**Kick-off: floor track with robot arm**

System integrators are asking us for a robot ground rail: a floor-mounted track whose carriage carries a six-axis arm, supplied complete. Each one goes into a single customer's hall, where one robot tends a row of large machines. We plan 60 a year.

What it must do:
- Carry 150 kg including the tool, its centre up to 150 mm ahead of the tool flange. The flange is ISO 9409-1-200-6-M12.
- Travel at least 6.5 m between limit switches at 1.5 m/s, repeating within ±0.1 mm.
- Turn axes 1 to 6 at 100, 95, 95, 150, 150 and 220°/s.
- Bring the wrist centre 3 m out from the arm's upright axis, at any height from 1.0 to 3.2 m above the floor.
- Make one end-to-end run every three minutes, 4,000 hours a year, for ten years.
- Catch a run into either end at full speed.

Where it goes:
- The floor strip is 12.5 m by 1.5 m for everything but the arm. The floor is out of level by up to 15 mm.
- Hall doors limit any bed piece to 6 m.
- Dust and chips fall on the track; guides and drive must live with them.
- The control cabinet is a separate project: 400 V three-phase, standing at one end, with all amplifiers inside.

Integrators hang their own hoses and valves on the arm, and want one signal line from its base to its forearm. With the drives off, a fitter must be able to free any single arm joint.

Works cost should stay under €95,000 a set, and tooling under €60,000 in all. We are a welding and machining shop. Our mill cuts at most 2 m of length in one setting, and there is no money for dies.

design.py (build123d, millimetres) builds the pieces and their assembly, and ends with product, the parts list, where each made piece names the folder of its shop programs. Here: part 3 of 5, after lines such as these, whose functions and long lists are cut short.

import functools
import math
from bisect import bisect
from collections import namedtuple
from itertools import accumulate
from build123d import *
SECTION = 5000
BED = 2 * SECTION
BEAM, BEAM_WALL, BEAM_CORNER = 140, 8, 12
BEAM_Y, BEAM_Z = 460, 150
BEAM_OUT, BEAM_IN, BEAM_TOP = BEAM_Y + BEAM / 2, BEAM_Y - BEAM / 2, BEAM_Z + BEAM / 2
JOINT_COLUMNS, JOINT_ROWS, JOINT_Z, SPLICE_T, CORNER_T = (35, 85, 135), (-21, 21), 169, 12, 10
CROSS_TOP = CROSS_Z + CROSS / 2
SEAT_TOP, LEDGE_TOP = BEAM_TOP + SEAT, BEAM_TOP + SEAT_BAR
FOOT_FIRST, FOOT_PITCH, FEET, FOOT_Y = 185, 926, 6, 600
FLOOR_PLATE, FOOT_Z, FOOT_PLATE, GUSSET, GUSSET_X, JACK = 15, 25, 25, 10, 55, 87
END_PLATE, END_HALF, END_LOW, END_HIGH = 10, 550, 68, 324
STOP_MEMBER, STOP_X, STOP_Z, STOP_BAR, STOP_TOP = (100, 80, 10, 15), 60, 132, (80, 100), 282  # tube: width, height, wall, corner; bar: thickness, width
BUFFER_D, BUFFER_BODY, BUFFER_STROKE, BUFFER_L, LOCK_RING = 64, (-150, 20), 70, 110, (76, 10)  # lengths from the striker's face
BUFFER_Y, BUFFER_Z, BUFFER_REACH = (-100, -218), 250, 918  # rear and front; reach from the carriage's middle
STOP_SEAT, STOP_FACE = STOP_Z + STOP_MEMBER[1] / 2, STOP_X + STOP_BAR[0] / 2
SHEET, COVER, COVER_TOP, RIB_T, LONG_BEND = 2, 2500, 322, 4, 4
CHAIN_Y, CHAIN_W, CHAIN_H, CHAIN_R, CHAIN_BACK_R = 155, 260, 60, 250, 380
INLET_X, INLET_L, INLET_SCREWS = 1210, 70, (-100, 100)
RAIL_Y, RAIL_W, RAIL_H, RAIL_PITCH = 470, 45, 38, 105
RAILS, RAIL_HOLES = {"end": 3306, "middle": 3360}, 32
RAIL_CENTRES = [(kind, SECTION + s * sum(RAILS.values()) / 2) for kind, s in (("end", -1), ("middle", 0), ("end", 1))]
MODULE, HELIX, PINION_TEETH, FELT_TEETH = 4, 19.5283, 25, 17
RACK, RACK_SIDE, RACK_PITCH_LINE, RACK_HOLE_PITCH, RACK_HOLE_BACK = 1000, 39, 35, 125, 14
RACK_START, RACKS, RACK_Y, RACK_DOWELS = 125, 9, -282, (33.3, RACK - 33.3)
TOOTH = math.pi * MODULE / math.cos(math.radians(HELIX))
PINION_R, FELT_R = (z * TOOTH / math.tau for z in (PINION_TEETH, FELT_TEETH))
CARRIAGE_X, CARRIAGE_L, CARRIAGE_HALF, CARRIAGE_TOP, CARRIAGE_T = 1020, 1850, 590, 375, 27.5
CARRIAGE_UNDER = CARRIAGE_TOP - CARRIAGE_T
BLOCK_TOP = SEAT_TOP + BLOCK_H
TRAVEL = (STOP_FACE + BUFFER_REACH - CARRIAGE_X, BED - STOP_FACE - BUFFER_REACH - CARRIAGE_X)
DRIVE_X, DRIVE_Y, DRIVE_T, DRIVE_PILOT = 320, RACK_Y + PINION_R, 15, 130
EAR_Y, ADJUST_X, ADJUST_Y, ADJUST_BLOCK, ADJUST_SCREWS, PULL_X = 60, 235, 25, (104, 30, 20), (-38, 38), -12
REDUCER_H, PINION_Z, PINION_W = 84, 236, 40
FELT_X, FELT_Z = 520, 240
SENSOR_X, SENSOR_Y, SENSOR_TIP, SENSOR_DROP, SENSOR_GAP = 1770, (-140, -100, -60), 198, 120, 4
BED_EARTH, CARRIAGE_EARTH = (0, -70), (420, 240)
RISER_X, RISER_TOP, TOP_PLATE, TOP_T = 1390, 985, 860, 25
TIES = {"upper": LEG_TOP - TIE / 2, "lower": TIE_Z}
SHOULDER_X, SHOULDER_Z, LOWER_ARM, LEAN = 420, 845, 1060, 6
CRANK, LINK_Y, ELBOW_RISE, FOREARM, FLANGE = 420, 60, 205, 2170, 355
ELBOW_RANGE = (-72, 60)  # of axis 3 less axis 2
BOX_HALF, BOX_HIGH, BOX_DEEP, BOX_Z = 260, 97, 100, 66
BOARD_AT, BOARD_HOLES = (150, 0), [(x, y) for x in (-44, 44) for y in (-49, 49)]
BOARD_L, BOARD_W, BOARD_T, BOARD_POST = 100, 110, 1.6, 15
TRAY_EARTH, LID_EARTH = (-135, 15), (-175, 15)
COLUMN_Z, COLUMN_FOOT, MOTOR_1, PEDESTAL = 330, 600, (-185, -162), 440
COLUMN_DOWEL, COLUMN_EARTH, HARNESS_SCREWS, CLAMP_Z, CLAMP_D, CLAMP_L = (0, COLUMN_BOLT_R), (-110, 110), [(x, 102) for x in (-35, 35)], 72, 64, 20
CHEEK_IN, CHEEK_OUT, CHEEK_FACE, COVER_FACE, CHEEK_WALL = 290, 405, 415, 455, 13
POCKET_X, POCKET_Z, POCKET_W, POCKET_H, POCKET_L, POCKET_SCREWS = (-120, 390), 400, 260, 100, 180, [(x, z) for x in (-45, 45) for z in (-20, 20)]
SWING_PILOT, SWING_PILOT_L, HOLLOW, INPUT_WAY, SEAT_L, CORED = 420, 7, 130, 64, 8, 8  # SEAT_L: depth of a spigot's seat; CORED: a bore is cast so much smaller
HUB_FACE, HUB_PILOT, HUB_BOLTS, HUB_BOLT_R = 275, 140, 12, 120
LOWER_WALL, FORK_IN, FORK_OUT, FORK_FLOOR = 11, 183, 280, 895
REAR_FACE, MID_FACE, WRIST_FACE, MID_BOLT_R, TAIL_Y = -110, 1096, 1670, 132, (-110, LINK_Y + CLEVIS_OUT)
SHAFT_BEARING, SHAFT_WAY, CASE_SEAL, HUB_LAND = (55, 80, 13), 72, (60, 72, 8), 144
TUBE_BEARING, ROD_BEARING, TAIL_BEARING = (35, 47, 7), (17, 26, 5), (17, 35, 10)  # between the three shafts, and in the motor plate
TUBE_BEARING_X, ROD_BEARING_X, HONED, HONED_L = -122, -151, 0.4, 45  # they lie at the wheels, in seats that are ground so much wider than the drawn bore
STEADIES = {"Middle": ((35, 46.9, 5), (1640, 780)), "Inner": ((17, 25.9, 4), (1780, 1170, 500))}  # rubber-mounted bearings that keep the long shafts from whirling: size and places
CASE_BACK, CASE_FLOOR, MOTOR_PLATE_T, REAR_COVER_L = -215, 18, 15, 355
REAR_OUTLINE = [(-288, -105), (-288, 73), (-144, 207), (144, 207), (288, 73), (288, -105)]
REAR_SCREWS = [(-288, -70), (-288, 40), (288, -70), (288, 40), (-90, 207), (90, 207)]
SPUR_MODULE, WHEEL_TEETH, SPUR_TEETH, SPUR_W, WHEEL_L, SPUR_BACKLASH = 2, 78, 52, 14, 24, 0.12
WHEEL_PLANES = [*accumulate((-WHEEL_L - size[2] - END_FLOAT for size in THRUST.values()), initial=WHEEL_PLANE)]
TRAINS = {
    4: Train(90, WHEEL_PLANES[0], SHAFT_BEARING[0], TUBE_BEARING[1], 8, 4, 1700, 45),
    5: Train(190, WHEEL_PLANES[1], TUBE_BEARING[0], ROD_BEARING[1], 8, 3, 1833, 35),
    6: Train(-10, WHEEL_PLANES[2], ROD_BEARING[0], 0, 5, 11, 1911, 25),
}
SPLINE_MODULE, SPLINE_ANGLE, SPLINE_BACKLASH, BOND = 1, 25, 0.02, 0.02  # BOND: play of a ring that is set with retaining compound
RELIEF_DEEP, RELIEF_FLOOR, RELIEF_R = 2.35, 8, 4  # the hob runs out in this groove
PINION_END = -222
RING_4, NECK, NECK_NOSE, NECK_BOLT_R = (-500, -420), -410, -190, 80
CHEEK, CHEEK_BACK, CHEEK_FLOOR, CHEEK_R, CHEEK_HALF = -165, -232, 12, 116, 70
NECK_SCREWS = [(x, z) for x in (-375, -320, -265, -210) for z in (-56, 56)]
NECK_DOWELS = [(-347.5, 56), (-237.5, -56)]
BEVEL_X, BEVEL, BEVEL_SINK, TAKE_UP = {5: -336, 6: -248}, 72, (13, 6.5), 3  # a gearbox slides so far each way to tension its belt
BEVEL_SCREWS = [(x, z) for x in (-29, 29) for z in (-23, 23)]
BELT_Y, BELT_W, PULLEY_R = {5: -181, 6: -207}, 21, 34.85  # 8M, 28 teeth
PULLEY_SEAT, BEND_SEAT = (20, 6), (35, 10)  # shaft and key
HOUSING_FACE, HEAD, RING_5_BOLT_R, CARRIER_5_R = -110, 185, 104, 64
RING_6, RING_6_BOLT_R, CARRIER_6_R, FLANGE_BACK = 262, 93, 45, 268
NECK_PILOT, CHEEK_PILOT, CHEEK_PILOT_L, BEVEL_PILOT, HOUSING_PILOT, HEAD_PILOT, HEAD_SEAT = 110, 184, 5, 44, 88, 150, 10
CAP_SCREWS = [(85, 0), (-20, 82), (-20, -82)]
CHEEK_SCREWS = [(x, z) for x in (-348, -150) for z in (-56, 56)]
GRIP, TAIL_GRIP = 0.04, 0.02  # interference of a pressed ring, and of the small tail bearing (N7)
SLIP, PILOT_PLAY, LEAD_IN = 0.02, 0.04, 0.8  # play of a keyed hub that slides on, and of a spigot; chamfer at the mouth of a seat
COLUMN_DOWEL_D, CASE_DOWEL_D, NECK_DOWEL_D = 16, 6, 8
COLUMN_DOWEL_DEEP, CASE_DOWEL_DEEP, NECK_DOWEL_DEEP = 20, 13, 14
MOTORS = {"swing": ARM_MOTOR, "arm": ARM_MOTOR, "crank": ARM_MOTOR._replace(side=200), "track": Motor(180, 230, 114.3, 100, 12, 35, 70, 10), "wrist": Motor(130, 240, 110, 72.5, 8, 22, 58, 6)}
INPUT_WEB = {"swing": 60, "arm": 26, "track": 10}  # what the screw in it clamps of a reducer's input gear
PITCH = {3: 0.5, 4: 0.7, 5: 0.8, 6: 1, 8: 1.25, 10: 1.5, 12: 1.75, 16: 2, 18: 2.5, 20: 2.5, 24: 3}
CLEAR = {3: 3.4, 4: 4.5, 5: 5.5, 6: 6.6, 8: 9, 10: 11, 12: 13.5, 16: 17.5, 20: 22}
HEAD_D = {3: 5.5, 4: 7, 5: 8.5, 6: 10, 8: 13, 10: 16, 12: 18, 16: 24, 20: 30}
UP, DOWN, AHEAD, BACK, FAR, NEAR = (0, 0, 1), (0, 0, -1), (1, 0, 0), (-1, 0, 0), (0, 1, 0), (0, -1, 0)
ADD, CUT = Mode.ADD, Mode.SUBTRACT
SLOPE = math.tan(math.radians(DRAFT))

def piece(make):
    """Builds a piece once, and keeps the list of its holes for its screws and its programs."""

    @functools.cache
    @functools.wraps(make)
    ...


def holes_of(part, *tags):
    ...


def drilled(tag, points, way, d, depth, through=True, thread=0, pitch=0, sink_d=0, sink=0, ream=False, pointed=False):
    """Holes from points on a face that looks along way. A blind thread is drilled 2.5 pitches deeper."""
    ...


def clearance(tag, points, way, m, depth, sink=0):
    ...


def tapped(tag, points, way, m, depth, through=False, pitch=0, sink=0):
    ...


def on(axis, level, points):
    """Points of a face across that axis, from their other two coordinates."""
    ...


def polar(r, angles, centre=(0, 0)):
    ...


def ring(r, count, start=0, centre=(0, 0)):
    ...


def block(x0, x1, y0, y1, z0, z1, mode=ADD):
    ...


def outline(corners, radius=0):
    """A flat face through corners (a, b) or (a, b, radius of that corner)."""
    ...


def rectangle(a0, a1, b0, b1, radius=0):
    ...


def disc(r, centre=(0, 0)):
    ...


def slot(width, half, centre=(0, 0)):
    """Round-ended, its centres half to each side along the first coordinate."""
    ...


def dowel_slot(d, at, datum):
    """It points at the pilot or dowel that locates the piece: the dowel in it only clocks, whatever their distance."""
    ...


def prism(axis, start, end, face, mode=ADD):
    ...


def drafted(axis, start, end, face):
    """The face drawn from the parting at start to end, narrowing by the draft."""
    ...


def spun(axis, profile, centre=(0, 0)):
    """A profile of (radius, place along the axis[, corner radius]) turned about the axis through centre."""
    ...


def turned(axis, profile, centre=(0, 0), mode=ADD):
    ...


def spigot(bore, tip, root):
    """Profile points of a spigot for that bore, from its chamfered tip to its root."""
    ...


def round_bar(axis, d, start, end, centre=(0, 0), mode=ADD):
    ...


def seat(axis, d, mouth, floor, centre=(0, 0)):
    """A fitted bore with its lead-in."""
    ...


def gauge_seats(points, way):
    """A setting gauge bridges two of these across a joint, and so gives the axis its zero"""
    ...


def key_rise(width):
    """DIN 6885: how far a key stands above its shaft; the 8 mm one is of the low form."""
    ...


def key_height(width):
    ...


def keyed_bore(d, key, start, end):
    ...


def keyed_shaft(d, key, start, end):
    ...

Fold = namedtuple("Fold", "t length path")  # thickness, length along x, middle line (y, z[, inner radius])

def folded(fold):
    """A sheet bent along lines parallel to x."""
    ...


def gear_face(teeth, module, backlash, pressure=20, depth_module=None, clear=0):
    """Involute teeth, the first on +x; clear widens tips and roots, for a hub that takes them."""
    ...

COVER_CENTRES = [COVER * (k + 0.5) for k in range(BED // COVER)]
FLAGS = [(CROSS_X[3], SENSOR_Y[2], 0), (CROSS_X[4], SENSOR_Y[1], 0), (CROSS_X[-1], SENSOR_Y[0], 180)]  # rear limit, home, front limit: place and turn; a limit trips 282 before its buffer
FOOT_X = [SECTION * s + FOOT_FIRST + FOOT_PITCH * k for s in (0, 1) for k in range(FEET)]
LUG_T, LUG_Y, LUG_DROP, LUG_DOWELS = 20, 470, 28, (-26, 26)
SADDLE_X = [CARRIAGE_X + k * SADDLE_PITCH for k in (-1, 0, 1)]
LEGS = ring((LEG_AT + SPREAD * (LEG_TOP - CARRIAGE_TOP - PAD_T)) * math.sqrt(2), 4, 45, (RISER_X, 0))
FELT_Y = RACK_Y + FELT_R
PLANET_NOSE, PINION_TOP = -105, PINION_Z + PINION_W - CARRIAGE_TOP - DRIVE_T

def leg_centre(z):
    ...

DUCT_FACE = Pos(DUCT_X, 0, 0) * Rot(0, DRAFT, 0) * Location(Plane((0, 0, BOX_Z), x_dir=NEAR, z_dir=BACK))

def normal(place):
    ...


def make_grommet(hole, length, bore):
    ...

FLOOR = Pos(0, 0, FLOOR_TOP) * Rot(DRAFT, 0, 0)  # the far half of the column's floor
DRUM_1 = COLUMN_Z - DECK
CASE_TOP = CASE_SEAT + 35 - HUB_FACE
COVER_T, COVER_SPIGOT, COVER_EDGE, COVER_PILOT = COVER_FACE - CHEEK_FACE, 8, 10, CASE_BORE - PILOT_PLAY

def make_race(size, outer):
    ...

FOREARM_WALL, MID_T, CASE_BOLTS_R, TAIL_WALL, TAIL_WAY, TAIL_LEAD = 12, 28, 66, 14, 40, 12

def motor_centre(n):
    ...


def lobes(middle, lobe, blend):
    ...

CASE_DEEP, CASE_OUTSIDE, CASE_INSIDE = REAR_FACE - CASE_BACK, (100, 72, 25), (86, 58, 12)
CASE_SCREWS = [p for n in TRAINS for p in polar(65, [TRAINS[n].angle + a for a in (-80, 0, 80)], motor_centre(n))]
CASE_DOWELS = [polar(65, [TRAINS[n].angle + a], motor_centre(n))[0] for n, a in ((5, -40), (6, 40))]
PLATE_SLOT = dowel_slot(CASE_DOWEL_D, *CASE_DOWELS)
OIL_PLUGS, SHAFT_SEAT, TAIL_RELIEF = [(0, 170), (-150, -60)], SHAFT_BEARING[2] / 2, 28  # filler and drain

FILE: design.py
@piece
def make_gear_case():
    """Drawn in the forearm's y and z about axis 4; z = 0 is its open back. It holds the gears' oil bath; the sealant on its joints is left undrawn"""
    with BuildPart() as p:
        prism("Z", 0, CASE_DEEP, lobes(*CASE_OUTSIDE))
        prism("Z", 0, CASE_DEEP - CASE_FLOOR, lobes(*CASE_INSIDE), CUT)
        seat("Z", CASE_SEAL[1], CASE_DEEP - CASE_FLOOR, CASE_DEEP)
        seat("Z", SHAFT_BEARING[1], CASE_DEEP, CASE_DEEP - SHAFT_SEAT)
        clearance("forearm", on("Z", CASE_DEEP - CASE_FLOOR, ring(CASE_BOLTS_R, 6)), DOWN, 10, CASE_FLOOR, 10.5)
        tapped("plate", on("Z", 0, CASE_SCREWS), DOWN, 6, 18)
        drilled("dowel", on("Z", 0, CASE_DOWELS), DOWN, CASE_DOWEL_D, CASE_DOWEL_DEEP, False, ream=True)
        tapped("oil", on("Z", CASE_DEEP, OIL_PLUGS), UP, 16, CASE_FLOOR, True, 1.5)
    return p.part


@piece
def make_oil_plug():
    with BuildPart() as p:
        turned("Z", [(0, -12), (8, -12), (8, 0), (10.5, 0), (10.5, 4.5, 0.5), (0, 4.5)])
        prism("Z", -3, 4.5, outline(ring(8 / math.sqrt(3), 6)), CUT)
    return p.part


def rear_face():
    return outline(REAR_OUTLINE, 4)


@piece
def make_motor_plate():
    m, t = MOTORS["wrist"], MOTOR_PLATE_T
    with BuildPart() as p:
        prism("Z", -t, 0, rear_face())
        for n in TRAINS:
            seat("Z", m.spigot, -t, 0, motor_centre(n))
            tapped("motor", on("Z", -t, ring(m.bolt_r, 4, 45, motor_centre(n))), DOWN, m.bolt, t, True)
        clearance("case", on("Z", -t, CASE_SCREWS), DOWN, 6, t, 6.5)
        drilled("dowel", on("Z", 0, CASE_DOWELS[1:]), UP, CASE_DOWEL_D, t, ream=True)  # hole and slot fix the gears' centres
        prism("Z", -CASE_DOWEL_DEEP, 0, PLATE_SLOT, CUT)  # blind, so that no oil passes
        seat("Z", TAIL_BEARING[1] - TAIL_GRIP, 0, -TAIL_BEARING[2])  # this bearing takes the rearward thrust of all three shafts
        round_bar("Z", TAIL_RELIEF, -TAIL_BEARING[2] - 1, 0, mode=CUT)
        for y, z in REAR_SCREWS:
            tapped("cover", [(y, z, -t / 2)], FAR if z == REAR_OUTLINE[2][1] else (math.copysign(1, y), 0, 0), 5, 10)
    return p.part


REAR_FOLD = Fold(SHEET, REAR_COVER_L, [(-289, -105), (-289, 73.44), (-144.39, 208), (144.39, 208), (289, 73.44), (289, -105)])


@piece
def make_rear_cover():
    with BuildPart() as p:
        folded(REAR_FOLD)
        for y, z in REAR_SCREWS:
            way = Vector(UP if z == REAR_OUTLINE[2][1] else (0, math.copysign(1, y), 0))
            clearance("plate", [Vector((REAR_COVER_L - MOTOR_PLATE_T) / 2, y, z) + way * SHEET], way, 5, SHEET)
    return p.part


@piece
def make_rear_wall():
    with BuildPart() as p:
        prism("Z", 0, SHEET, rear_face())
    return p.part


def pinion_length(n):
    return TRAINS[n].plane - PINION_END


def gear_blank(teeth, bore, length):
    tip, hub = SPUR_MODULE * (teeth / 2 + 1), bore / 2 + 12
    return [(bore / 2, 0), (tip, 0), (tip, SPUR_W), (hub, SPUR_W), (hub, length - 0.5), (hub - 0.5, length), (bore / 2, length)]

@piece
def make_spur_gear(teeth, bore, key, length, screw_at):  # its flanks are ground after hardening, which its steps leave out
    with BuildPart() as p:
        turned("Z", [(bore / 2, 1), (bore / 2 + 12, 1), *gear_blank(teeth, bore, length)[4:]])
        prism("Z", 0, SPUR_W, gear_face(teeth, SPUR_MODULE, SPUR_BACKLASH))
        keyed_bore(bore, key, 0, length)
        tapped("set", [(0, bore / 2 + 12, screw_at)], FAR, 5, 13, True)
    return p.part


def make_wheel(n):
    return make_spur_gear(WHEEL_TEETH, TRAINS[n].d, TRAINS[n].key, WHEEL_L, WHEEL_L - 5)


def make_pinion(n):
    return make_spur_gear(SPUR_TEETH, MOTORS["wrist"].shaft, MOTORS["wrist"].key, pinion_length(n), pinion_length(n) - 10)


KEY_L, KEY_AT = 20, 12
CROSS_SHAFT = (BELT_Y[6] - BELT_W - 2, -6)
Shaft = namedtuple("Shaft", "d bore key length keyways splines under")  # under: how far it is ground below its nominal size
SHAFTS = {n: Shaft(t.d, t.bore, t.key, t.front - t.plane + WHEEL_L + t.tail, [t.tail + KEY_AT], t.splines, BOND * (n > 4)) for n, t in TRAINS.items()}
SHAFTS["cross"] = Shaft(PULLEY_SEAT[0], 0, PULLEY_SEAT[1], CROSS_SHAFT[1] - CROSS_SHAFT[0], [KEY_AT, CROSS_SHAFT[1] - CROSS_SHAFT[0] - KEY_AT], 0, 0)


def spline_teeth(d):
    return round(d / SPLINE_MODULE) - 2


def splined_bore(d, mouth, floor):
    """With a funnel that leads the shaft in."""
    prism("Z", mouth, floor, gear_face(spline_teeth(d), SPLINE_MODULE, -SPLINE_BACKLASH, SPLINE_ANGLE, clear=0.1), CUT)
    turned("Z", [(0, mouth), (d / 2 + 2, mouth), (d / 2 - 2.5 * SPLINE_MODULE, mouth + 6), (0, mouth + 6)], mode=CUT)


def keyway_face(key, z):
    return Pos(0, z) * Rot(0, 0, 90) * key_face(key)


@piece
def make_shaft(n):
    """Along z from its rear end; the two hollow ones are of drawn tube. The three splines differ in length, so that they enter the wrist one by one"""
    d, bore, key, length, keyways, splines, under = SHAFTS[n]
    with BuildPart() as p:
        round_bar("Z", d - under, 0, length)
        if splines:
            start, floor = length - splines, d / 2 - RELIEF_DEEP
            prism("Z", start, length, disc(d) - gear_face(spline_teeth(d), SPLINE_MODULE, SPLINE_BACKLASH, SPLINE_ANGLE), CUT)
            back, front = start - RELIEF_FLOOR - RELIEF_R, start + RELIEF_R
            turned("Z", [(floor, back, RELIEF_R), (d, back), (d, front), (floor, front, RELIEF_R)], mode=CUT)
        if bore:
            round_bar("Z", bore - HONED, 0, length, mode=CUT)
            round_bar("Z", bore + SLIP, 0, HONED_L, mode=CUT)
        for z in keyways:
            prism("X", d / 2 + key_rise(key) - key_height(key), d, keyway_face(key, z), CUT)
    return p.part


def key_face(width):
    return slot(width, (KEY_L - width) / 2)


@piece
def make_key(width):
    with BuildPart() as p:
        prism("Z", -key_height(width), 0, key_face(width))
    return p.part


MID_D, SPOT_D, SPOT_FACE, SPOT_W, GAUGE_4 = 300, 242, 22, 10, -60
EXTENSION_PADS = (75, 112), (385, 93)  # place and top
EXTENSION, RING_4_PILOT, RING_4_SEAT, RING_4_BOLTS = WRIST_FACE - MID_FACE, 220, 10, polar(MID_BOLT_R, range(-135, 136, 30))


@functools.cache
def extension_outside():
    e = EXTENSION
    with BuildPart() as p:
        turned("X", [(0, 0), (MID_D / 2, 0), (MID_D / 2, 24, 4), (113, 29, 6), (104, 60, 60), (82, 135, 120), (80, e - 125, 100), (112, e - 52, 30), (149, e - 32, 8), (149, e), (0, e)])
        add([drafted("Y", 0, y, rectangle(x - 22, x + 22, 40, top, 8)) for x, top in EXTENSION_PADS for y in (-45, 45)])  # dress pads
    return p.part


def extension_room():
    e = EXTENSION
    return spun("X", [(0, 0), (SHAFT_WAY / 2, 0), (SHAFT_WAY / 2, 26), (88, 34, 10), (86, 70, 30), (70, 135, 100), (68, e - 122, 100), (98, e - 45, 20), ((RING_4_PILOT - CORED) / 2, e - 14), ((RING_4_PILOT - CORED) / 2, e), (0, e)])


@piece
def make_extension():
    e = EXTENSION
    with BuildPart() as p:
        add(extension_outside())
        add(extension_room(), mode=CUT)
        seat("X", SHAFT_BEARING[1], 0, SEAT_L)
        seat("X", RING_4_PILOT, e, e - RING_4_SEAT)
        gauge_seats(on("X", e - 16, polar(149, [GAUGE_4])), (0, *polar(1, [GAUGE_4])[0]))
        prism("X", SPOT_FACE, SPOT_FACE + SPOT_W, disc(MID_D) - disc(SPOT_D / 2), CUT)
        clearance("flange", on("X", SPOT_FACE, ring(MID_BOLT_R, 12, 15)), AHEAD, 12, SPOT_FACE)
        tapped("ring", on("X", e, RING_4_BOLTS), AHEAD, 10, 22)
        drilled("tooling", on("X", 0, ring(MID_BOLT_R + 5, 4)), BACK, 9, 30, sink_d=15, sink=8, pointed=True)
        drilled("tooling", on("X", e, ring(MID_BOLT_R + 5, 4)), AHEAD, 9, 46, sink_d=15, sink=8, pointed=True)
    return p.part


# ======================================================================== arm: wrist, drawn about its centre


@piece
def make_case_4():
    back, front = RING_4
    with BuildPart() as p:
        turned("X", [(97.05, back - 8), *spigot(RING_4_PILOT, back - 8, back), (148, back), (148, front - 14), (143, front), (97.05, front), (97.05, front - 19.95), (105.05, front - 19.95), (105.05, back + 19.95), (97.05, back + 19.95)])
        clearance("extension", on("X", front, RING_4_BOLTS), AHEAD, 10, front - back, 18)
    return p.part


@piece
def make_output_4():
    back, front = RING_4
    with BuildPart() as p:
        turned("X", [(37, back), (97, back), (97, back + 20), (105, back + 20), (105, front - 20), (97, front - 20), (97, front + 1), (114, front + 1), (114, NECK), *spigot(NECK_PILOT, NECK + 6, NECK)[::-1], (21, NECK + 6), (21, front - 30), (42, front - 30), (42, front - 45), (37, front - 45)])
        clearance("neck", on("X", back, ring(NECK_BOLT_R, 10)), BACK, 10, NECK - back, 11)
    return p.part


@piece
def make_input_4():
    """Along z, from the front end of the outer shaft."""
    with BuildPart() as p:
        turned("Z", [(20.5, 19.9), (41.9, 19.9), (41.9, 5.1), (36.95, 5.1), (36.95, -45), (20.5, -45)])
        splined_bore(TRAINS[4].d, -TRAINS[4].splines, 2)
    return p.part


NECK_FRONT = BEVEL_X[6] + 42
NECK_SLOT = dowel_slot(NECK_DOWEL_D, *NECK_DOWELS)


@functools.cache
def neck_outside():
    with BuildPart() as p:
        turned("X", [(0, NECK), (117, NECK), (117, NECK + 18, 4), (106, NECK + 24, 6), (106, -292, 50), (69, NECK_NOSE - 3, 8), (0, NECK_NOSE)])
        add(drafted("Y", 0, CHEEK, rectangle(-397, NECK_NOSE + 1, -CHEEK_HALF - 2, CHEEK_HALF + 2, 14)))
    return p.part


def neck_window():
    return rectangle(BEVEL_X[5] - 44, NECK_FRONT - 1, -42, 42, 6)


@functools.cache
def neck_room():
    with BuildPart() as p:
        turned("X", [(0, NECK), ((NECK_PILOT - CORED) / 2, NECK), ((NECK_PILOT - CORED) / 2, NECK + 32), (92, NECK + 36, 8), (92, -296, 40), (58, NECK_FRONT, 4), (0, NECK_FRONT)])
        prism("Y", CHEEK, 0, neck_window())
    return p.part


@piece
def make_wrist_body():
    with BuildPart() as p:
        add(neck_outside())
        add(neck_room(), mode=CUT)
        seat("X", NECK_PILOT, NECK, NECK + SEAT_L)
        gauge_seats(on("X", NECK + 8, polar(117, [GAUGE_4])), (0, *polar(1, [GAUGE_4])[0]))
        tapped("output", on("X", NECK, ring(NECK_BOLT_R, 10)), BACK, 10, 24)
        tapped("cheek", on("Y", CHEEK, NECK_SCREWS), NEAR, 10, 24)
        drilled("dowel", on("Y", CHEEK, NECK_DOWELS[1:]), NEAR, NECK_DOWEL_D, NECK_DOWEL_DEEP, False, ream=True)
        prism("Y", CHEEK, CHEEK + NECK_DOWEL_DEEP, NECK_SLOT, CUT)
    return p.part


def cheek_face(inset=0):
    r, half = CHEEK_R - inset, CHEEK_HALF - inset
    x = -math.sqrt(r * r - half * half)
    face = Face(Wire([Edge.make_three_point_arc((x, -half), (r, 0), (x, half)), *Wire.make_polygon([(x, half), (-394 + inset, half), (-394 + inset, -half), (x, -half)], close=False).edges()]))
    return face.fillet_2d(12, face.vertices())


def belt_room():
    return rectangle(BEVEL_X[5] - 42, 42, -42, 42, 12)


RING_5_BOLTS = polar(RING_5_BOLT_R, range(-135, 136, 30))
BEVEL_SLOTS = [(x + a, z) for x in BEVEL_X.values() for a, z in BEVEL_SCREWS]


@piece
def make_wrist_cheek():
    floor = CHEEK - CHEEK_FLOOR
    with BuildPart() as p:
        prism("Y", CHEEK_BACK, CHEEK, cheek_face())
        prism("Y", CHEEK_BACK, floor, belt_room(), CUT)
        seat("Y", CHEEK_PILOT, CHEEK, CHEEK - CHEEK_PILOT_L)
        gauge_seats([(-125, CHEEK - 20, -CHEEK_HALF)], DOWN)
        round_bar("Y", BEVEL_PILOT, floor, CHEEK, mode=CUT)
        for x in BEVEL_X.values():
            prism("Y", floor, CHEEK, slot(BEVEL_PILOT, TAKE_UP, (x, 0)), CUT)
        for at in BEVEL_SLOTS:
            prism("Y", floor, CHEEK, slot(CLEAR[6], TAKE_UP, at), CUT)
            prism("Y", floor, floor + BEVEL_SINK[1], slot(BEVEL_SINK[0], TAKE_UP, at), CUT)
        drilled("dowel", on("Y", CHEEK, NECK_DOWELS), FAR, NECK_DOWEL_D, 12, False, ream=True)
        clearance("neck", on("Y", CHEEK_BACK, NECK_SCREWS), NEAR, 10, CHEEK - CHEEK_BACK, 17)
        clearance("ring", on("Y", CHEEK_BACK, RING_5_BOLTS), NEAR, 8, CHEEK - CHEEK_BACK, 12)
        tapped("cover", on("Y", CHEEK_BACK, CAP_SCREWS + CHEEK_SCREWS), NEAR, 5, 14)
    return p.part


@piece
def make_cheek_cover():
    """Drawn in the wrist's x and z."""
    with BuildPart() as p:
        prism("Z", 0, SHEET, cheek_face(0.5))
        clearance("cheek", on("Z", SHEET, CHEEK_SCREWS), UP, 5, SHEET)
        clearance("cap", on("Z", SHEET, CAP_SCREWS), UP, 5, SHEET)
    return p.part


@piece
def make_wrist_cap():
    """Drawn in the wrist's x and z; z = 0 lies on the cheek's cover."""
    r, skirt = CHEEK_R + 0.6, CHEEK_BACK - SHEET - CHEEK + 3
    with BuildPart() as p:
        turned("Z", [(0, 0), (r, 0), (r, skirt), (r + 4, skirt), (r + 4, 6, 6), (0, 6)])
        block(-150, -60, -CHEEK_HALF - 6, CHEEK_HALF + 6, skirt, 0, CUT)
        clearance("cheek", on("Z", 6, CAP_SCREWS), UP, 5, 6, 2.8)
    return p.part


@piece
def make_bevel_case(n):
    """About the crossing of its shafts; the inner shaft passes through the first gearbox."""
    half, d = BEVEL / 2, TRAINS[n].d + 14
    with BuildPart() as p:
        prism("Y", CHEEK, half, rectangle(-half, half, -half, half, 6))
        round_bar("Y", BEVEL_PILOT - PILOT_PLAY, CHEEK - 5, CHEEK)
        turned("X", [(0, -half), (d / 2, -half), (d / 2, -10), (d / 2 + 4, -10), (d / 2 + 4, 18), (0, 18)], mode=CUT)
        if n == 5:
            round_bar("X", 23, 0, half, mode=CUT)
        turned("Y", [(0, CHEEK - 5), (PULLEY_SEAT[0] / 2 + 0.03, CHEEK - 5), (PULLEY_SEAT[0] / 2 + 0.03, -120), (20, -120), (20, -d / 2 - 2), (0, -d / 2 - 2)], mode=CUT)
        tapped("cheek", on("Y", CHEEK, BEVEL_SCREWS), NEAR, 6, 16)
    return p.part


@piece
def make_bevel_input(n):
    t = TRAINS[n]
    r = t.d / 2 + 7
    with BuildPart() as p:
        turned("Z", [(11 * (n == 5), 17.9), (r + 3.9, 17.9), (r + 3.9, -9.9), (r - 0.03, -9.9), (r - 0.03, -BEVEL / 2), (11 * (n == 5), -BEVEL / 2)])
        splined_bore(t.d, -BEVEL / 2, t.front - FOREARM - BEVEL_X[n] + TAKE_UP + 2)
    return p.part


@piece
def make_bevel_output(n):
    """Along z, which points to the belt."""
    end = BELT_W + 2 - BELT_Y[n]
    with BuildPart() as p:
        turned("Z", [(0, TRAINS[n].d / 2 + 11), (19.9, TRAINS[n].d / 2 + 11), (19.9, 119.9), (PULLEY_SEAT[0] / 2, 119.9), (PULLEY_SEAT[0] / 2, end - BELT_W - 4), (0, end - BELT_W - 4)])
        keyed_shaft(*PULLEY_SEAT, end - BELT_W - 4, end)
    return p.part


@piece
def make_pulley(bore, key):
    """The teeth are left undrawn"""
    with BuildPart() as p:
        turned("Z", [(0, -2), (PULLEY_R + 3, -2), (PULLEY_R + 3, -0.3), (PULLEY_R, -0.3), (PULLEY_R, BELT_W + 0.3), (PULLEY_R + 3, BELT_W + 0.3), (PULLEY_R + 3, BELT_W + 2), (0, BELT_W + 2)])
        keyed_bore(bore + SLIP, key, -2, BELT_W + 2)
        tapped("set", [(0, PULLEY_R, BELT_W / 2)], FAR, 5, PULLEY_R - bore / 2 + 1, True)
    return p.part


@piece
def make_belt(n):
    with BuildPart() as p:
        with BuildSketch(Plane.XZ.offset(-BELT_Y[n])):
            with Locations((BEVEL_X[n] / 2, 0)):
                SlotCenterToCenter(-BEVEL_X[n], 2 * PULLEY_R + 4.8)
                SlotCenterToCenter(-BEVEL_X[n], 2 * PULLEY_R, mode=CUT)
        extrude(amount=BELT_W)
    return p.part


@piece
def make_case_5():
    with BuildPart() as p:
        turned("Y", [(80.05, CHEEK - 4), *spigot(CHEEK_PILOT, CHEEK - 4, CHEEK), (118, CHEEK), (118, -122), (114, -118), (80.05, -118), (80.05, -129.95), (86.05, -129.95), (86.05, -152.05), (80.05, -152.05)])
        tapped("cheek", on("Y", CHEEK, RING_5_BOLTS), NEAR, 8, 20)
    return p.part


@piece
def make_output_5():
    with BuildPart() as p:
        turned("Y", [(18.5, CHEEK + 1), (80, CHEEK + 1), (80, -152), (86, -152), (86, -130), (80, -130), (80, HOUSING_FACE), *spigot(HOUSING_PILOT, HOUSING_FACE + 6, HOUSING_FACE)[::-1], (18.5, HOUSING_FACE + 6), (18.5, -125), (24, -125), (24, -150), (18.5, -150)])
        clearance("housing", on("Y", CHEEK + 1, ring(CARRIER_5_R, 8, 22.5)), NEAR, 10, HOUSING_FACE - CHEEK - 1, 12)
    return p.part


@piece
def make_input_5():
    """Along z, which points to the belt; the cross shaft runs in its bushed bore."""
    end = BELT_W + 2 - BELT_Y[5]
    with BuildPart() as p:
        turned("Z", [(0, 112), (18.45, 112), (18.45, 125.1), (23.9, 125.1), (23.9, 149.9), (18.45, 149.9), (18.45, end - BELT_W - 4), (0, end - BELT_W - 4)])
        keyed_shaft(*BEND_SEAT, end - BELT_W - 4, end)
        round_bar("Z", PULLEY_SEAT[0] + 0.06, 112, end, mode=CUT)
    return p.part


@functools.cache
def housing_outside():
    with BuildPart() as p:
        turned("Y", [(0, HOUSING_FACE), (108, HOUSING_FACE), (113, -100), (115, 0), (108, 44, 34), (0, 52)])
        turned("X", [(0, -62), (70, -58, 20), (104, 70, 90), (106, HEAD - 30), (109, HEAD - 24), (109, HEAD), (0, HEAD)])
    return p.part


@functools.cache
def housing_room():
    with BuildPart() as p:
        turned("Y", [(0, HOUSING_FACE), ((HOUSING_PILOT - CORED) / 2, HOUSING_FACE), ((HOUSING_PILOT - CORED) / 2, HOUSING_FACE + 30), (100, HOUSING_FACE + 30, 10), (101, 0), (96, 32, 24), (0, 38)])
        turned("X", [(0, -47), (60, -45, 12), (88, 70, 60), (88, HEAD - 36, 8), ((HEAD_PILOT - CORED) / 2, HEAD - 30), ((HEAD_PILOT - CORED) / 2, HEAD), (0, HEAD)])
    return p.part


@piece
def make_wrist_housing():
    with BuildPart() as p:
        add(housing_outside())
        add(housing_room(), mode=CUT)
        seat("Y", HOUSING_PILOT, HOUSING_FACE, HOUSING_FACE + SEAT_L)
        seat("X", HEAD_PILOT, HEAD, HEAD - HEAD_SEAT)
        gauge_seats([(HEAD - 12, 0, -109)], DOWN)  # for axes 5 and 6
        tapped("output", on("Y", HOUSING_FACE, ring(CARRIER_5_R, 8, 22.5)), NEAR, 10, 20)
        tapped("ring", on("X", HEAD, ring(RING_6_BOLT_R, 10)), AHEAD, 8, 20)
    return p.part


@piece
def make_case_6():
    with BuildPart() as p:
        turned("X", [(0, HEAD - 70), (55, HEAD - 70), (68, HEAD - 8), *spigot(HEAD_PILOT, HEAD - 8, HEAD), (113, HEAD), (113, HEAD + 36), (106, HEAD + 42), (106, RING_6), (70.05, RING_6), (70.05, RING_6 - 14.95), (77.05, RING_6 - 14.95), (77.05, HEAD + 14.95), (0, HEAD + 14.95)])
        prism("X", -34, HEAD - 69, rectangle(-36, 36, -36, 36, 8))
        turned("Y", [(0, -36), (16, -36), (16, -26), (22, -26), (22, 4), (0, 4)], mode=CUT)
        round_bar("X", 30, 0, HEAD + 15, mode=CUT)
        clearance("housing", on("X", RING_6, ring(RING_6_BOLT_R, 10)), AHEAD, 8, RING_6 - HEAD, 14)
    return p.part


@piece
def make_input_6():
    """Along z, which points to the belt. The cross shaft slides in: its key drives, and retaining compound of medium strength keeps it there."""
    with BuildPart() as p:
        turned("Z", [(0, -3.9), (21.9, -3.9), (21.9, 25.9), (15.97, 25.9), (15.97, 36), (0, 36)])
        keyed_bore(PULLEY_SEAT[0] + BOND, PULLEY_SEAT[1], -CROSS_SHAFT[1], 36)
    return p.part


@piece
def make_output_6():
    with BuildPart() as p:
        turned("X", [(0, 22), (14.9, 22), (14.9, HEAD + 15), (77, HEAD + 15), (77, RING_6 - 15), (70, RING_6 - 15), (70, FLANGE_BACK), *spigot(2 * FLANGE_PROFILE[0][0], FLANGE_BACK + 6, FLANGE_BACK)[::-1], (0, FLANGE_BACK + 6)])
        tapped("flange", on("X", FLANGE_BACK, ring(CARRIER_6_R, 8)), AHEAD, 12, 26)
    return p.part


FLANGE_T = FLANGE - FLANGE_BACK
FLANGE_PROFILE = [(25, 0), (108, 0), (125, 24), (125, FLANGE_T - 1), (124, FLANGE_T), (62.5, FLANGE_T), (62.5, FLANGE_T - 12), (25, FLANGE_T - 12)]


@piece
def make_tool_flange():
    """Its face is ISO 9409-1-200-6-M12."""
    with BuildPart() as p:
        turned("Z", FLANGE_PROFILE)
        clearance("output", on("Z", FLANGE_T - 12, ring(CARRIER_6_R, 8)), UP, 12, FLANGE_T - 12, 15)
        tapped("tool", on("Z", FLANGE_T, ring(100, 6, 30)), UP, 12, 24)
        drilled("dowel", [(100, 0, FLANGE_T)], UP, 12, 16, False, ream=True)
        gauge_seats([(0, -125, 40)], NEAR)
    return p.part


# ======================================================================== standard parts


@piece
def make_screw(standard, m, length):
    with BuildPart() as p:
        round_bar("Z", m, -length, 0)
        if standard == "ISO4762":
            turned("Z", [(0, 0), (HEAD_D[m] / 2, 0), (HEAD_D[m] / 2, 0.9 * m), (HEAD_D[m] / 2 - 0.1 * m, m), (0, m)])
            prism("Z", 0.45 * m, m, outline(ring(0.46 * m, 6)), CUT)
        elif standard == "ISO7380":
            r, high = {5: 4.75, 6: 5.25, 8: 7, 10: 8.75}[m], 0.55 * m
            turned("Z", [(0, 0), (r, 0), (r, 0.15 * high), (0.78 * r, 0.62 * high), (0.42 * r, high), (0, high)])
            prism("Z", 0.3 * high, high, outline(ring(0.33 * m, 6)), CUT)
        elif standard == "ISO4017":
            prism("Z", 0, {8: 5.3, 16: 10}[m], outline(ring({8: 13, 16: 24}[m] / math.sqrt(3), 6)))
        else:
            prism("Z", -0.39 * length, 0, outline(ring(0.29 * m, 6)), CUT)
    return p.part


@piece
def make_nut(m, across, high, insert=0):
    with BuildPart() as p:
        prism("Z", 0, high, outline(ring(across / math.sqrt(3), 6)) - disc(m / 2))
        if insert:
            turned("Z", [(m / 2, high), (0.47 * across, high), (0.4 * across, high + insert), (m / 2, high + insert)])
    return p.part


@piece
def make_washer(bore, d, t):
    with BuildPart() as p:
        prism("Z", 0, t, disc(d / 2) - disc(bore / 2))
    return p.part


@piece
def make_dowel(d, length):
    with BuildPart() as p:
        turned("Z", [(0, 0), (0.4 * d, 0), (d / 2, 0.1 * d), (d / 2, length - 0.1 * d), (0.4 * d, length), (0, length)])
    return p.part


# ======================================================================== assembly

Copy = namedtuple("Copy", "name place body way travel")
COPIES, PIECES = {}, {}


def frame(at, z, x=None):
    return Location(Plane(at, x_dir=x, z_dir=z))


def put(name, part, places, about, body="bed", way=UP, travel=400):
    """Copies of a piece. about: its entry in the list of pieces; way: where it comes from, in its own axes."""
    places = places if isinstance(places, list) else [places]
    threads = [{"male": False, "d": h.thread, "pitch": h.pitch, "from": tuple(h.at - h.way * h.sink), "to": tuple(h.at - h.way * h.depth)} for h in holes_of(part) if h.thread]
    PIECES[name] = {"folder": name.lower().replace(" ", "_")} | about if "material" in about and "bought" not in about else dict(about)
    if threads:
        PIECES[name]["threads"] = threads + about.get("threads", [])
    copies = COPIES.setdefault(name, [])
    for k, place in enumerate(places):
        copies.append(Copy(f"{name}-{len(copies) + 1}", place, body if isinstance(body, str) else body[k], normal(place * frame((0, 0, 0), way)), travel))
    return [place * part for place in places]


def seats(part, tag, places, far_end=False):
    """Where screw heads bear at a piece's holes."""
    places = places if isinstance(places, list) else [places]
    return [place * (frame(h.at - h.way * h.depth, -h.way) if far_end else frame(h.at - h.way * h.sink, h.way)) for place in places for h in holes_of(part, tag)]


def screws(name, size, places, body="bed", finish="blackened steel"):
    standard, thread = size.split(" M")
    m, length = map(int, thread.split("x"))
    bodies = body if isinstance(body, str) else [b for b in body for _ in range(len(places) // len(body))]
    return put(name, make_screw(standard, m, length), places, {"bought": size, "finish": finish}, bodies, UP, length + 3)


def dowels(name, d, length, places, depth, body="bed"):
    """Driven so deep into the holes at places."""
    return put(name, make_dowel(d, length), [place * Pos(0, 0, -depth) for place in places], {"bought": f"ISO2338 {d}x{length}"}, body, UP, max(depth, length) + 8)


def made(material, finish):
    return {"material": material, "finish": finish}


def bought(name, grams, finish="steel", material="steel C45", **more):
    return {"bought": name, "grams": grams, "finish": finish, "material": material, **more}


GREY, DARK, BLACK, ORANGE = "#a9a9a9 paint", "#4b4b4d paint", "#29292b paint", "#f4501a paint"
STEEL, SHEET_STEEL, IRON, CAST_AL, ALUMINIUM, C45, GEAR_STEEL = "mild steel S235", "steel DC01", "ductile iron", "aluminium A356", "aluminium 6061-T6", "steel C45", "case-hardening steel 16MnCr5"
STAINLESS, ALLOY_STEEL, HARD_AL, STRONG_STEEL = "stainless steel 304", "alloy steel 42CrMo4", "aluminium 7075-T6", "structural steel S355"
# The iron is GJS-500-7, the A356 is aged to T6 and the 42CrMo4 is bought quenched and tempered: the names give the alloy alone

HERE, HALF_TURN, FLIP, ACROSS = Location(), Rot(0, 0, 180), Rot(180, 0, 0), Location(Plane.YZ)
SIDES = [HERE, HALF_TURN]
SECTIONS = [Pos(SECTION * (s + 0.5), 0, 0) for s in (0, 1)]
BEAMS = [s * side * Pos(0, -BEAM_Y, BEAM_Z) for s in SECTIONS for side in SIDES]
FEET_AT = [Pos(x, 0, 0) * side for x in FOOT_X for side in SIDES]
JACKS = [f * Pos(0, -FOOT_Y, FLOOR_PLATE) for f in FEET_AT]
CORNERS = [Pos(SECTION, 0, JOINT_Z) * turn * Pos(-SECTION, 0, 0) for turn in (HERE, FLIP, Rot(0, 180, 0), HALF_TURN)]
CORNER_PLATES = [c * frame((0, -BEAM_OUT, 0), NEAR, AHEAD) for c in CORNERS]
END_PLATES = [Pos(x, 0, 0) * ACROSS for x in (-END_PLATE, BED)]
LUGS = [Pos(SECTION, 0, 0) * side * Pos(-LUG_T, y, BEAM_Z - BEAM / 2) * ACROSS for side in SIDES for y in (-LUG_Y, LUG_Y)]
SPLICES = [Pos(SECTION, 0, JOINT_Z) * side * frame((0, BEAM_WALL + SPLICE_T - BEAM_OUT, 0), NEAR, AHEAD) for side in SIDES]
RAIL_SEATS = [Pos(c + s * RAIL_HOLES * RAIL_PITCH / 4, 0, BEAM_TOP) * side * Pos(0, RAIL_Y, 0) for _, c in RAIL_CENTRES for s in (-1, 1) for side in SIDES]
RAILS_AT = {kind: [Pos(c, y, SEAT_TOP) for k, c in RAIL_CENTRES if k == kind for y in (-RAIL_Y, RAIL_Y)] for kind in RAILS}
RACKS_AT = [Pos(RACK_START + RACK * k, RACK_Y, SEAT_TOP) for k in range(RACKS)]
COVERS = [Pos(x, 0, 0) * side for x in COVER_CENTRES for side in SIDES]
TROUGHS = [Pos(x, CHAIN_Y, CROSS_TOP) for x in COVER_CENTRES]
TROUGH_WALLS = [t * side for t in TROUGHS for side in SIDES]
INLET = TROUGHS[-1] * Pos(INLET_X, 0, SHEET)
FLAGS_AT = [Pos(x, y, CROSS_TOP) * Rot(0, 0, turn) for x, y, turn in FLAGS]
STOP_MEMBERS = [Pos(x, 0, STOP_Z) for x in (STOP_X, BED - STOP_X)]
STRIKERS = [Pos(CARRIAGE_X + s * (BUFFER_REACH - BUFFER_L), y, CARRIAGE_UNDER) * turn for s, y, turn in zip((-1, 1), BUFFER_Y, SIDES[::-1])]
BUFFERS = [s * frame((0, 0, BUFFER_Z - CARRIAGE_UNDER), AHEAD) for s in STRIKERS]
CHAIN_AT = Pos(0, CHAIN_Y, 0)
SADDLES = [Pos(x, 0, 0) * side for x in SADDLE_X for side in SIDES]
DECK_AT, DRIVE = Pos(0, 0, CARRIAGE_UNDER), Pos(DRIVE_X, DRIVE_Y, CARRIAGE_TOP + DRIVE_T)
ADJUSTER = Pos(DRIVE_X + ADJUST_X, DRIVE_Y + ADJUST_Y, CARRIAGE_TOP)
SENSOR_BRACKET = Pos(SENSOR_X, SENSOR_Y[1], CARRIAGE_UNDER) * Rot(0, 0, -90)
PADS = [Pos(x, y, CARRIAGE_TOP) * SIDES[y < 0] for x, y in LEGS]
QUARTERS = [Pos(RISER_X, 0, 0) * Rot(0, 0, a) for a in (0, 90, 180, 270)]


def riser_rails(level):
    return [q * Pos(0, -leg_centre(TIES[level]), TIES[level]) for q in QUARTERS]


def on_rack(x, y, z, r):
    """A helical gear of pitch radius r, turned so that a tooth lies in a gap of the rack."""
    gap = RACK_START + (z - SEAT_TOP - RACK_SIDE / 2) * math.tan(math.radians(HELIX))
    return Pos(x, y, z) * Rot(0, 0, math.degrees((gap - x) % TOOTH / r) - 90)


PINION_AT = on_rack(DRIVE_X, DRIVE_Y, PINION_Z + PINION_W / 2, PINION_R)
CARRIER_AT = PINION_AT * Pos(0, 0, PINION_W / 2 - PINION_TOP)
TRACK_MOTOR = DRIVE * Pos(0, 0, REDUCER_H)

ARM = Pos(RISER_X, 0, RISER_TOP)
TRAY = ARM * DUCT_FACE
LID = TRAY * Pos(0, 0, SHEET + BOX_DEEP) * Rot(0, 0, 90)
BOARD = TRAY * Pos(*BOARD_AT, SHEET + BOX_DEEP - BOARD_POST) * FLIP
EARTHS = [Pos(BED - STOP_X + BED_EARTH[0], BED_EARTH[1], STOP_SEAT) * Rot(0, 0, -90), Pos(*CARRIAGE_EARTH, CARRIAGE_TOP) * HALF_TURN, TRAY * Pos(*TRAY_EARTH, SHEET) * HALF_TURN, TRAY * Pos(*LID_EARTH, SHEET + BOX_DEEP) * FLIP, ARM * FLOOR * Pos(*COLUMN_EARTH)]  # bed, carriage, base, lid, column
CLAMP = ARM * FLOOR * Pos(0, CLAMP_Z * SLOPE, CLAMP_Z)
POCKETS = [ARM * Pos(x, 0, POCKET_Z) * side * Pos(0, CHEEK_OUT + POCKET_W / 2, 0) for x in POCKET_X for side in SIDES]
CRANK_AT = ARM * Pos(SHOULDER_X, 0, SHOULDER_Z)
LOWER = CRANK_AT * Rot(0, -LEAN, 0)
OUTWARD = [frame((0, -HUB_FACE, 0), NEAR, AHEAD), frame((0, HUB_FACE, 0), FAR, BACK)]
CASES, OUTPUTS = [CRANK_AT * o for o in OUTWARD], [LOWER * OUTWARD[0], CRANK_AT * OUTWARD[1]]
MOTOR_COVERS = [c * Pos(0, 0, CHEEK_FACE - HUB_FACE) for c in CASES]
ARM_MOTORS = [ARM * Pos(*MOTOR_1, PEDESTAL) * HALF_TURN] + [c * Pos(0, 0, COVER_T) for c in MOTOR_COVERS]
LINK = CRANK_AT * Pos(-CRANK, LINK_Y, 0) * Rot(0, -LEAN, 0)
EYES = [LINK * frame((0, 0, 0), NEAR), LINK * frame((0, 0, LOWER_ARM), FAR)]
ELBOW = Pos((LOWER * Pos(0, 0, LOWER_ARM)).position)
PRONGS = [LOWER * frame((0, 0, LOWER_ARM), way, AHEAD) for way in (NEAR, FAR)]
CAPS = [p * Pos(0, 0, FORK_OUT) for p in PRONGS]
TUBE = ELBOW * Pos(0, 0, ELBOW_RISE)
REAR = TUBE * Pos(CASE_BACK, 0, 0) * ACROSS
REAR_COVER = TUBE * Pos(CASE_BACK - REAR_COVER_L / 2, 0, 0)
WRIST = TUBE * Pos(FOREARM, 0, 0)
CHEEK_COVER = WRIST * frame((0, CHEEK_BACK, 0), NEAR, AHEAD)
FLANGE_AT = WRIST * Pos(FLANGE_BACK, 0, 0) * ACROSS

def input_seats(kind, motors):
    """Where the screws of the reducers' input gears bear."""
    return [motor * frame((0, 0, -MOTORS[kind].reach - INPUT_WEB[kind]), DOWN) for motor in motors]


def mesh_turn(n):
    """The pinion's turn that meshes it with a wheel whose keyway is up."""
    a = TRAINS[n].angle
    return a + 180 + ((a - 90) * WHEEL_TEETH + 180) / SPUR_TEETH


WHEELS = {n: REAR * Pos(0, 0, t.plane - CASE_BACK) * Rot(0, 0, 90) * FLIP for n, t in TRAINS.items()}
PINIONS = {n: REAR * Pos(*motor_centre(n), t.plane - CASE_BACK) * Rot(0, 0, mesh_turn(n)) * FLIP for n, t in TRAINS.items()}
WRIST_MOTORS = [REAR * Pos(*motor_centre(n), -MOTOR_PLATE_T) * FLIP for n in TRAINS]
SHAFTS_AT = {n: TUBE * frame((t.plane - WHEEL_L - t.tail, 0, 0), AHEAD, UP) for n, t in TRAINS.items()} | {"cross": WRIST * frame((0, CROSS_SHAFT[0], 0), FAR, AHEAD)}
TAIL_SHIM = WHEEL_PLANES[2] - WHEEL_L - CASE_BACK


def keys(n):
    s = SHAFTS[n]
    return [SHAFTS_AT[n] * frame((s.d / 2 + key_rise(s.key), 0, z), AHEAD, UP) for z in s.keyways]


PULLEYS = [WRIST * frame((x, BELT_Y[n], 0), NEAR, AHEAD) for x, n in ((BEVEL_X[5], 5), (BEVEL_X[6], 6), (0, 6), (0, 5))]
PULLEY_BORES, PULLEY_BODIES = (*[PULLEY_SEAT[0]] * 3, BEND_SEAT[0]), ["counter 5", "counter 6", "input 6", "input 5"]


def along_tube(x):
    return TUBE * frame((x, 0, 0), AHEAD, UP)


def to_belt(x, y=0):
    return WRIST * frame((x, y, 0), NEAR, AHEAD)


GUIDE = "size 45 roller rail guide with long sealed blocks, each 116 kN dynamic, 231 kN static and 6.3 kNm in roll"
RACK_SET = "ground helical rack set, module 4, with 25-tooth flange pinion and 17-tooth felt lubricating gear"
PLANETARY = "sealed low-backlash planetary gearbox 10:1, size 160, with output flange, 450 Nm rated and 810 Nm peak"
RATINGS = {"track": "5.5 kW 35 Nm at 1500 rpm, 3000 rpm at most", "swing": "7.5 kW 48 Nm at 1500 rpm, 3000 rpm at most, through-bolted", "arm": "7.5 kW 48 Nm at 1500 rpm, 3000 rpm at most", "crank": "7.5 kW 48 Nm at 1500 rpm, 3000 rpm at most, slim case", "wrist": "3 kW 10 Nm at 3000 rpm"}
HOLDING = {"track": 50, "swing": 72, "arm": 72, "crank": 72, "wrist": 12}
SERVO = {kind: f"AC servo motor 400 V {rating}, with 24 V {HOLDING[kind]} Nm brake, thermistor, shaft seal and absolute encoder" for kind, rating in RATINGS.items()}
GEARING = {1: "hollow cycloidal reducer 180:1, 4900 Nm", 2: "cycloidal reducer 185:1, 7000 Nm", 4: "hollow cycloidal reducer 80:1, 980 Nm", 5: "flat hollow cycloidal reducer 80:1, 900 Nm", 6: "right-angle cycloidal reducer 53:1, 490 Nm"}
REDUCER = {n: f"{kind}, greased and sealed, with main bearing" for n, kind in GEARING.items()}
BEVEL_BOX = {5: "spiral bevel gearbox 1:1, size 72, hollow splined input", 6: "spiral bevel gearbox 1:1, size 72, splined input"}
CRANK_RACE, EYE_RACE, ELBOW_RACE = "ball bearing 61836-2RS", "spherical roller bearing 22308-2RS", "taper roller bearing 32013"
SHAFT_RACE, TUBE_RACE, ROD_RACE, TAIL_RACE = (f"ball bearing {number}-2RS" for number in (61911, 61807, 61803, 6003))
STEADY_RACE = {"Middle": 6707, "Inner": 6703}
M20_FINE = [{"male": True, "d": 20, "pitch": 1.5, "from": [0, 0, 0], "to": [0, 0, -14]}]
PLUG = bought("M20 bulkhead socket with plug, for tool signals or air", 90, "black plastic", "PA6-GF30", threads=M20_FINE)
BUTTON = bought("guarded push button M16x1, normally open, 24 V 3 A, with plug-in lead", 20, "black plastic", "PA6-GF30", threads=[{"male": True, "d": 16, "pitch": 1, "from": [0, 0, 0], "to": [0, 0, -14]}])
BUFFER = bought("hydraulic emergency buffer M64x2, stroke 70, 4.8 kJ", 3600, "blackened steel", threads=[{"male": True, "d": BUFFER_D, "pitch": 2, "from": [0, 0, BUFFER_BODY[0]], "to": [0, 0, BUFFER_BODY[1]]}])
BUFFER_RING = bought("lock ring M64x2", 100, "blackened steel", threads=[{"male": False, "d": BUFFER_D, "pitch": 2, "from": [0, 0, 0], "to": [0, 0, LOCK_RING[1]]}])
BUMPER = bought("polyurethane bumper 50 x 30 with M10 stud", 90, "black plastic", "TPU", threads=[{"male": True, "d": 10, "pitch": PITCH[10], "from": [0, 0, 0], "to": [0, 0, -10]}])
OIL_PLUG = bought("screw plug DIN 908 M16x1.5 with sealing ring", 24, "zinc steel", threads=[{"male": True, "d": 16, "pitch": 1.5, "from": [0, 0, 0], "to": [0, 0, -12]}])
BRIGHT, EARTH_GREEN = "zinc steel", "#7f9f1e plastic"


def steady(shaft, outer, grams, body):
    """The outer ring is drawn as one with its rubber sleeve"""
    size, places = STEADIES[shaft]
    look = ("black rubber", "rubber NBR") if outer else ()
    return put(f"{shaft} steady" + " ring" * (not outer), make_race(size, outer), [along_tube(x) for x in places], bought(f"ball bearing {STEADY_RACE[shaft]}-2RS in a rubber sleeve", grams, *look), body)


def grommets(name, hole, length, bore, places, body):
    grams = round(1.2e-3 * make_grommet(hole, length, bore).volume, 1)
    return put(name, make_grommet(hole, length, bore), places, bought(f"split push-in grommet {hole} x {length}, bore {bore}", grams, "black rubber", "rubber EPDM"), body, UP, length + 5)


# ======================================================================== motion

PAYLOAD = 150
RATIO = {"track": 10, 1: 180, 2: 185, 3: 185, 4: 80, 5: 80, 6: 53}


def hinge(name, on_body, moves, place, axis, travel=None):
    return {"name": name, "type": "hinge", "on": on_body, "moves": moves, "at": tuple(place.position), "axis": axis} | ({"range": travel} if travel else {})


def spindle(name, on_body, place, axis):
    return hinge(name, on_body, name, place, axis)


JOINTS = [
    {"name": "track", "type": "slide", "on": "bed", "moves": "carriage", "at": (CARRIAGE_X, 0, BLOCK_TOP), "axis": AHEAD, "range": TRAVEL},
    hinge("axis 1", "carriage", "column", ARM * Pos(0, 0, COLUMN_Z - DRUM_1 / 2), UP, (-180, 180)),
    # Axes 2 and 3 limit each other: the controller keeps axis 3 less axis 2 in ELBOW_RANGE, at whose ends the link meets the bumper.
    # A range can't follow another joint, so each of the two is given for the other standing at 0
    hinge("axis 2", "column", "lower arm", CASES[0] * Pos(0, 0, CASE_TOP / 2), FAR, tuple(-end for end in ELBOW_RANGE[::-1])),
    hinge("axis 3", "column", "crank", CASES[1] * Pos(0, 0, CASE_TOP / 2), FAR, ELBOW_RANGE),
    hinge("elbow", "lower arm", "forearm", ELBOW, FAR),
    hinge("link", "crank", "link", EYES[0], FAR),
    hinge("axis 4", "forearm", "wrist body", WRIST * Pos(sum(RING_4) / 2, 0, 0), AHEAD, (-360, 360)),
    hinge("axis 5", "wrist body", "wrist housing", to_belt(0, (CHEEK + HOUSING_FACE) / 2), FAR, (-125, 125)),
    hinge("axis 6", "wrist housing", "flange", WRIST * Pos((HEAD + RING_6) / 2, 0, 0), AHEAD, (-360, 360)),
    spindle("pinion", "carriage", DRIVE * Pos(0, 0, PLANET_NOSE / 2), UP),
    spindle("track rotor", "carriage", TRACK_MOTOR, UP),
    spindle("felt gear", "carriage", Pos(FELT_X, FELT_Y, FELT_Z + 15), UP),
    *(spindle(f"rotor {n}", "column", place, axis) for n, place, axis in zip((1, 2, 3), ARM_MOTORS, (UP, FAR, FAR))),
    *(spindle(f"shaft {n}", "forearm", along_tube(REAR_FACE), AHEAD) for n in TRAINS),
    *(spindle(f"rotor {n}", "forearm", place, AHEAD) for n, place in zip(TRAINS, WRIST_MOTORS)),
    *(spindle(f"counter {n}", "wrist body", to_belt(x, CHEEK), FAR) for n, x in BEVEL_X.items()),
    *(spindle(f"input {n}", "wrist body", to_belt(0, CHEEK), FAR) for n in BEVEL_X),
]


def couple(follows, drive, ratio, follower, driver, unit=True):
    return {"follows": follows, "drive": drive, "ratio": ratio, "between": [follower, driver]} | ({"unit": True} if unit else {})


COUPLES = [
    couple("pinion", "track", -math.degrees(1 / PINION_R), "Track pinion-1", "Rack-1"),
    couple("felt gear", "track", -math.degrees(1 / FELT_R), "Felt gear-1", "Rack-1"),
    couple("track rotor", "pinion", RATIO["track"], "Sun gear-1", "Planet carrier-1"),
    couple("rotor 1", "axis 1", RATIO[1], "Swing input-1", "Swing case-1"),
    couple("rotor 2", "axis 2", RATIO[2], "Shoulder input-1", "Shoulder output-1"),
    couple("rotor 3", "axis 3", RATIO[3], "Shoulder input-2", "Shoulder output-2"),
    couple("shaft 4", "axis 4", RATIO[4], "Roll input-1", "Roll output-1"),
    couple("input 5", "axis 5", RATIO[5], "Bend input-1", "Bend output-1"),
    couple("input 6", "axis 6", RATIO[6], "Turn input-1", "Turn output-1"),
    {"follows": "counter 5", "drive": "input 5", "between": ["Pulley-1", "Bend pulley-1"], "belt": "Long belt-1"},
    {"follows": "counter 6", "drive": "input 6", "between": ["Pulley-2", "Pulley-3"], "belt": "Short belt-1"},
    # Shafts 5 and 6 also turn once with each turn of axis 4, and input 6 with axis 5; a couple has one driver only
    couple("shaft 5", "counter 5", 1, "Rear bevel input-1", "Rear bevel output-1"),
    couple("shaft 6", "counter 6", 1, "Front bevel input-1", "Front bevel output-1"),
    *(couple(f"rotor {n}", f"shaft {n}", -WHEEL_TEETH / SPUR_TEETH, f"{pinion} pinion-1", f"{wheel} wheel-1", False) for n, pinion, wheel in zip(TRAINS, ("Long", "Middle", "Short"), ("Outer", "Middle", "Inner"))),
]


def drive(joint, kind, number, rated, peak, speed, **more):
    return {"joint": joint, "by": [f"{kind} motor-{number}", f"{kind} rotor-{number}"], "rated": rated, "peak": peak, "speed": speed, "brake": True, **more}


DRIVES = [
    drive("track", "Track", 1, 6200, 15000, 1500),
    drive("axis 1", "Swing", 1, 4900, 12000, 100),
    drive("axis 2", "Arm", 1, 7000, 17500, 95),
    drive("axis 3", "Crank", 1, 7000, 17500, 95),
    drive("axis 4", "Wrist", 1, 900, 2200, 150),
    drive("axis 5", "Wrist", 2, 900, 2200, 150) | {"with": "axis 4"},
    drive("axis 6", "Wrist", 3, 450, 1200, 220) | {"with": "axis 5"},  # and with axis 4
]


# ======================================================================== joins and order


def pick(name, numbers=()):
    return [c for k, c in enumerate(COPIES[name], 1) if not numbers or k in numbers]


def names(name, *numbers):
    return [c.name for c in pick(name, numbers)]


def in_section(name, section):
    return [k for k, c in enumerate(COPIES[name], 1) if (c.place.position.X > SECTION) == section]


def beam_at(copy, far=None):
    at = copy.place.position
    return f"Beam-{1 + 2 * (at.X > SECTION) + (at.Y > 0 if far is None else far)}"


def rack_seat_at(copy):
    return f"Rack seat-{math.ceil(copy.place.position.X / RACK)}"
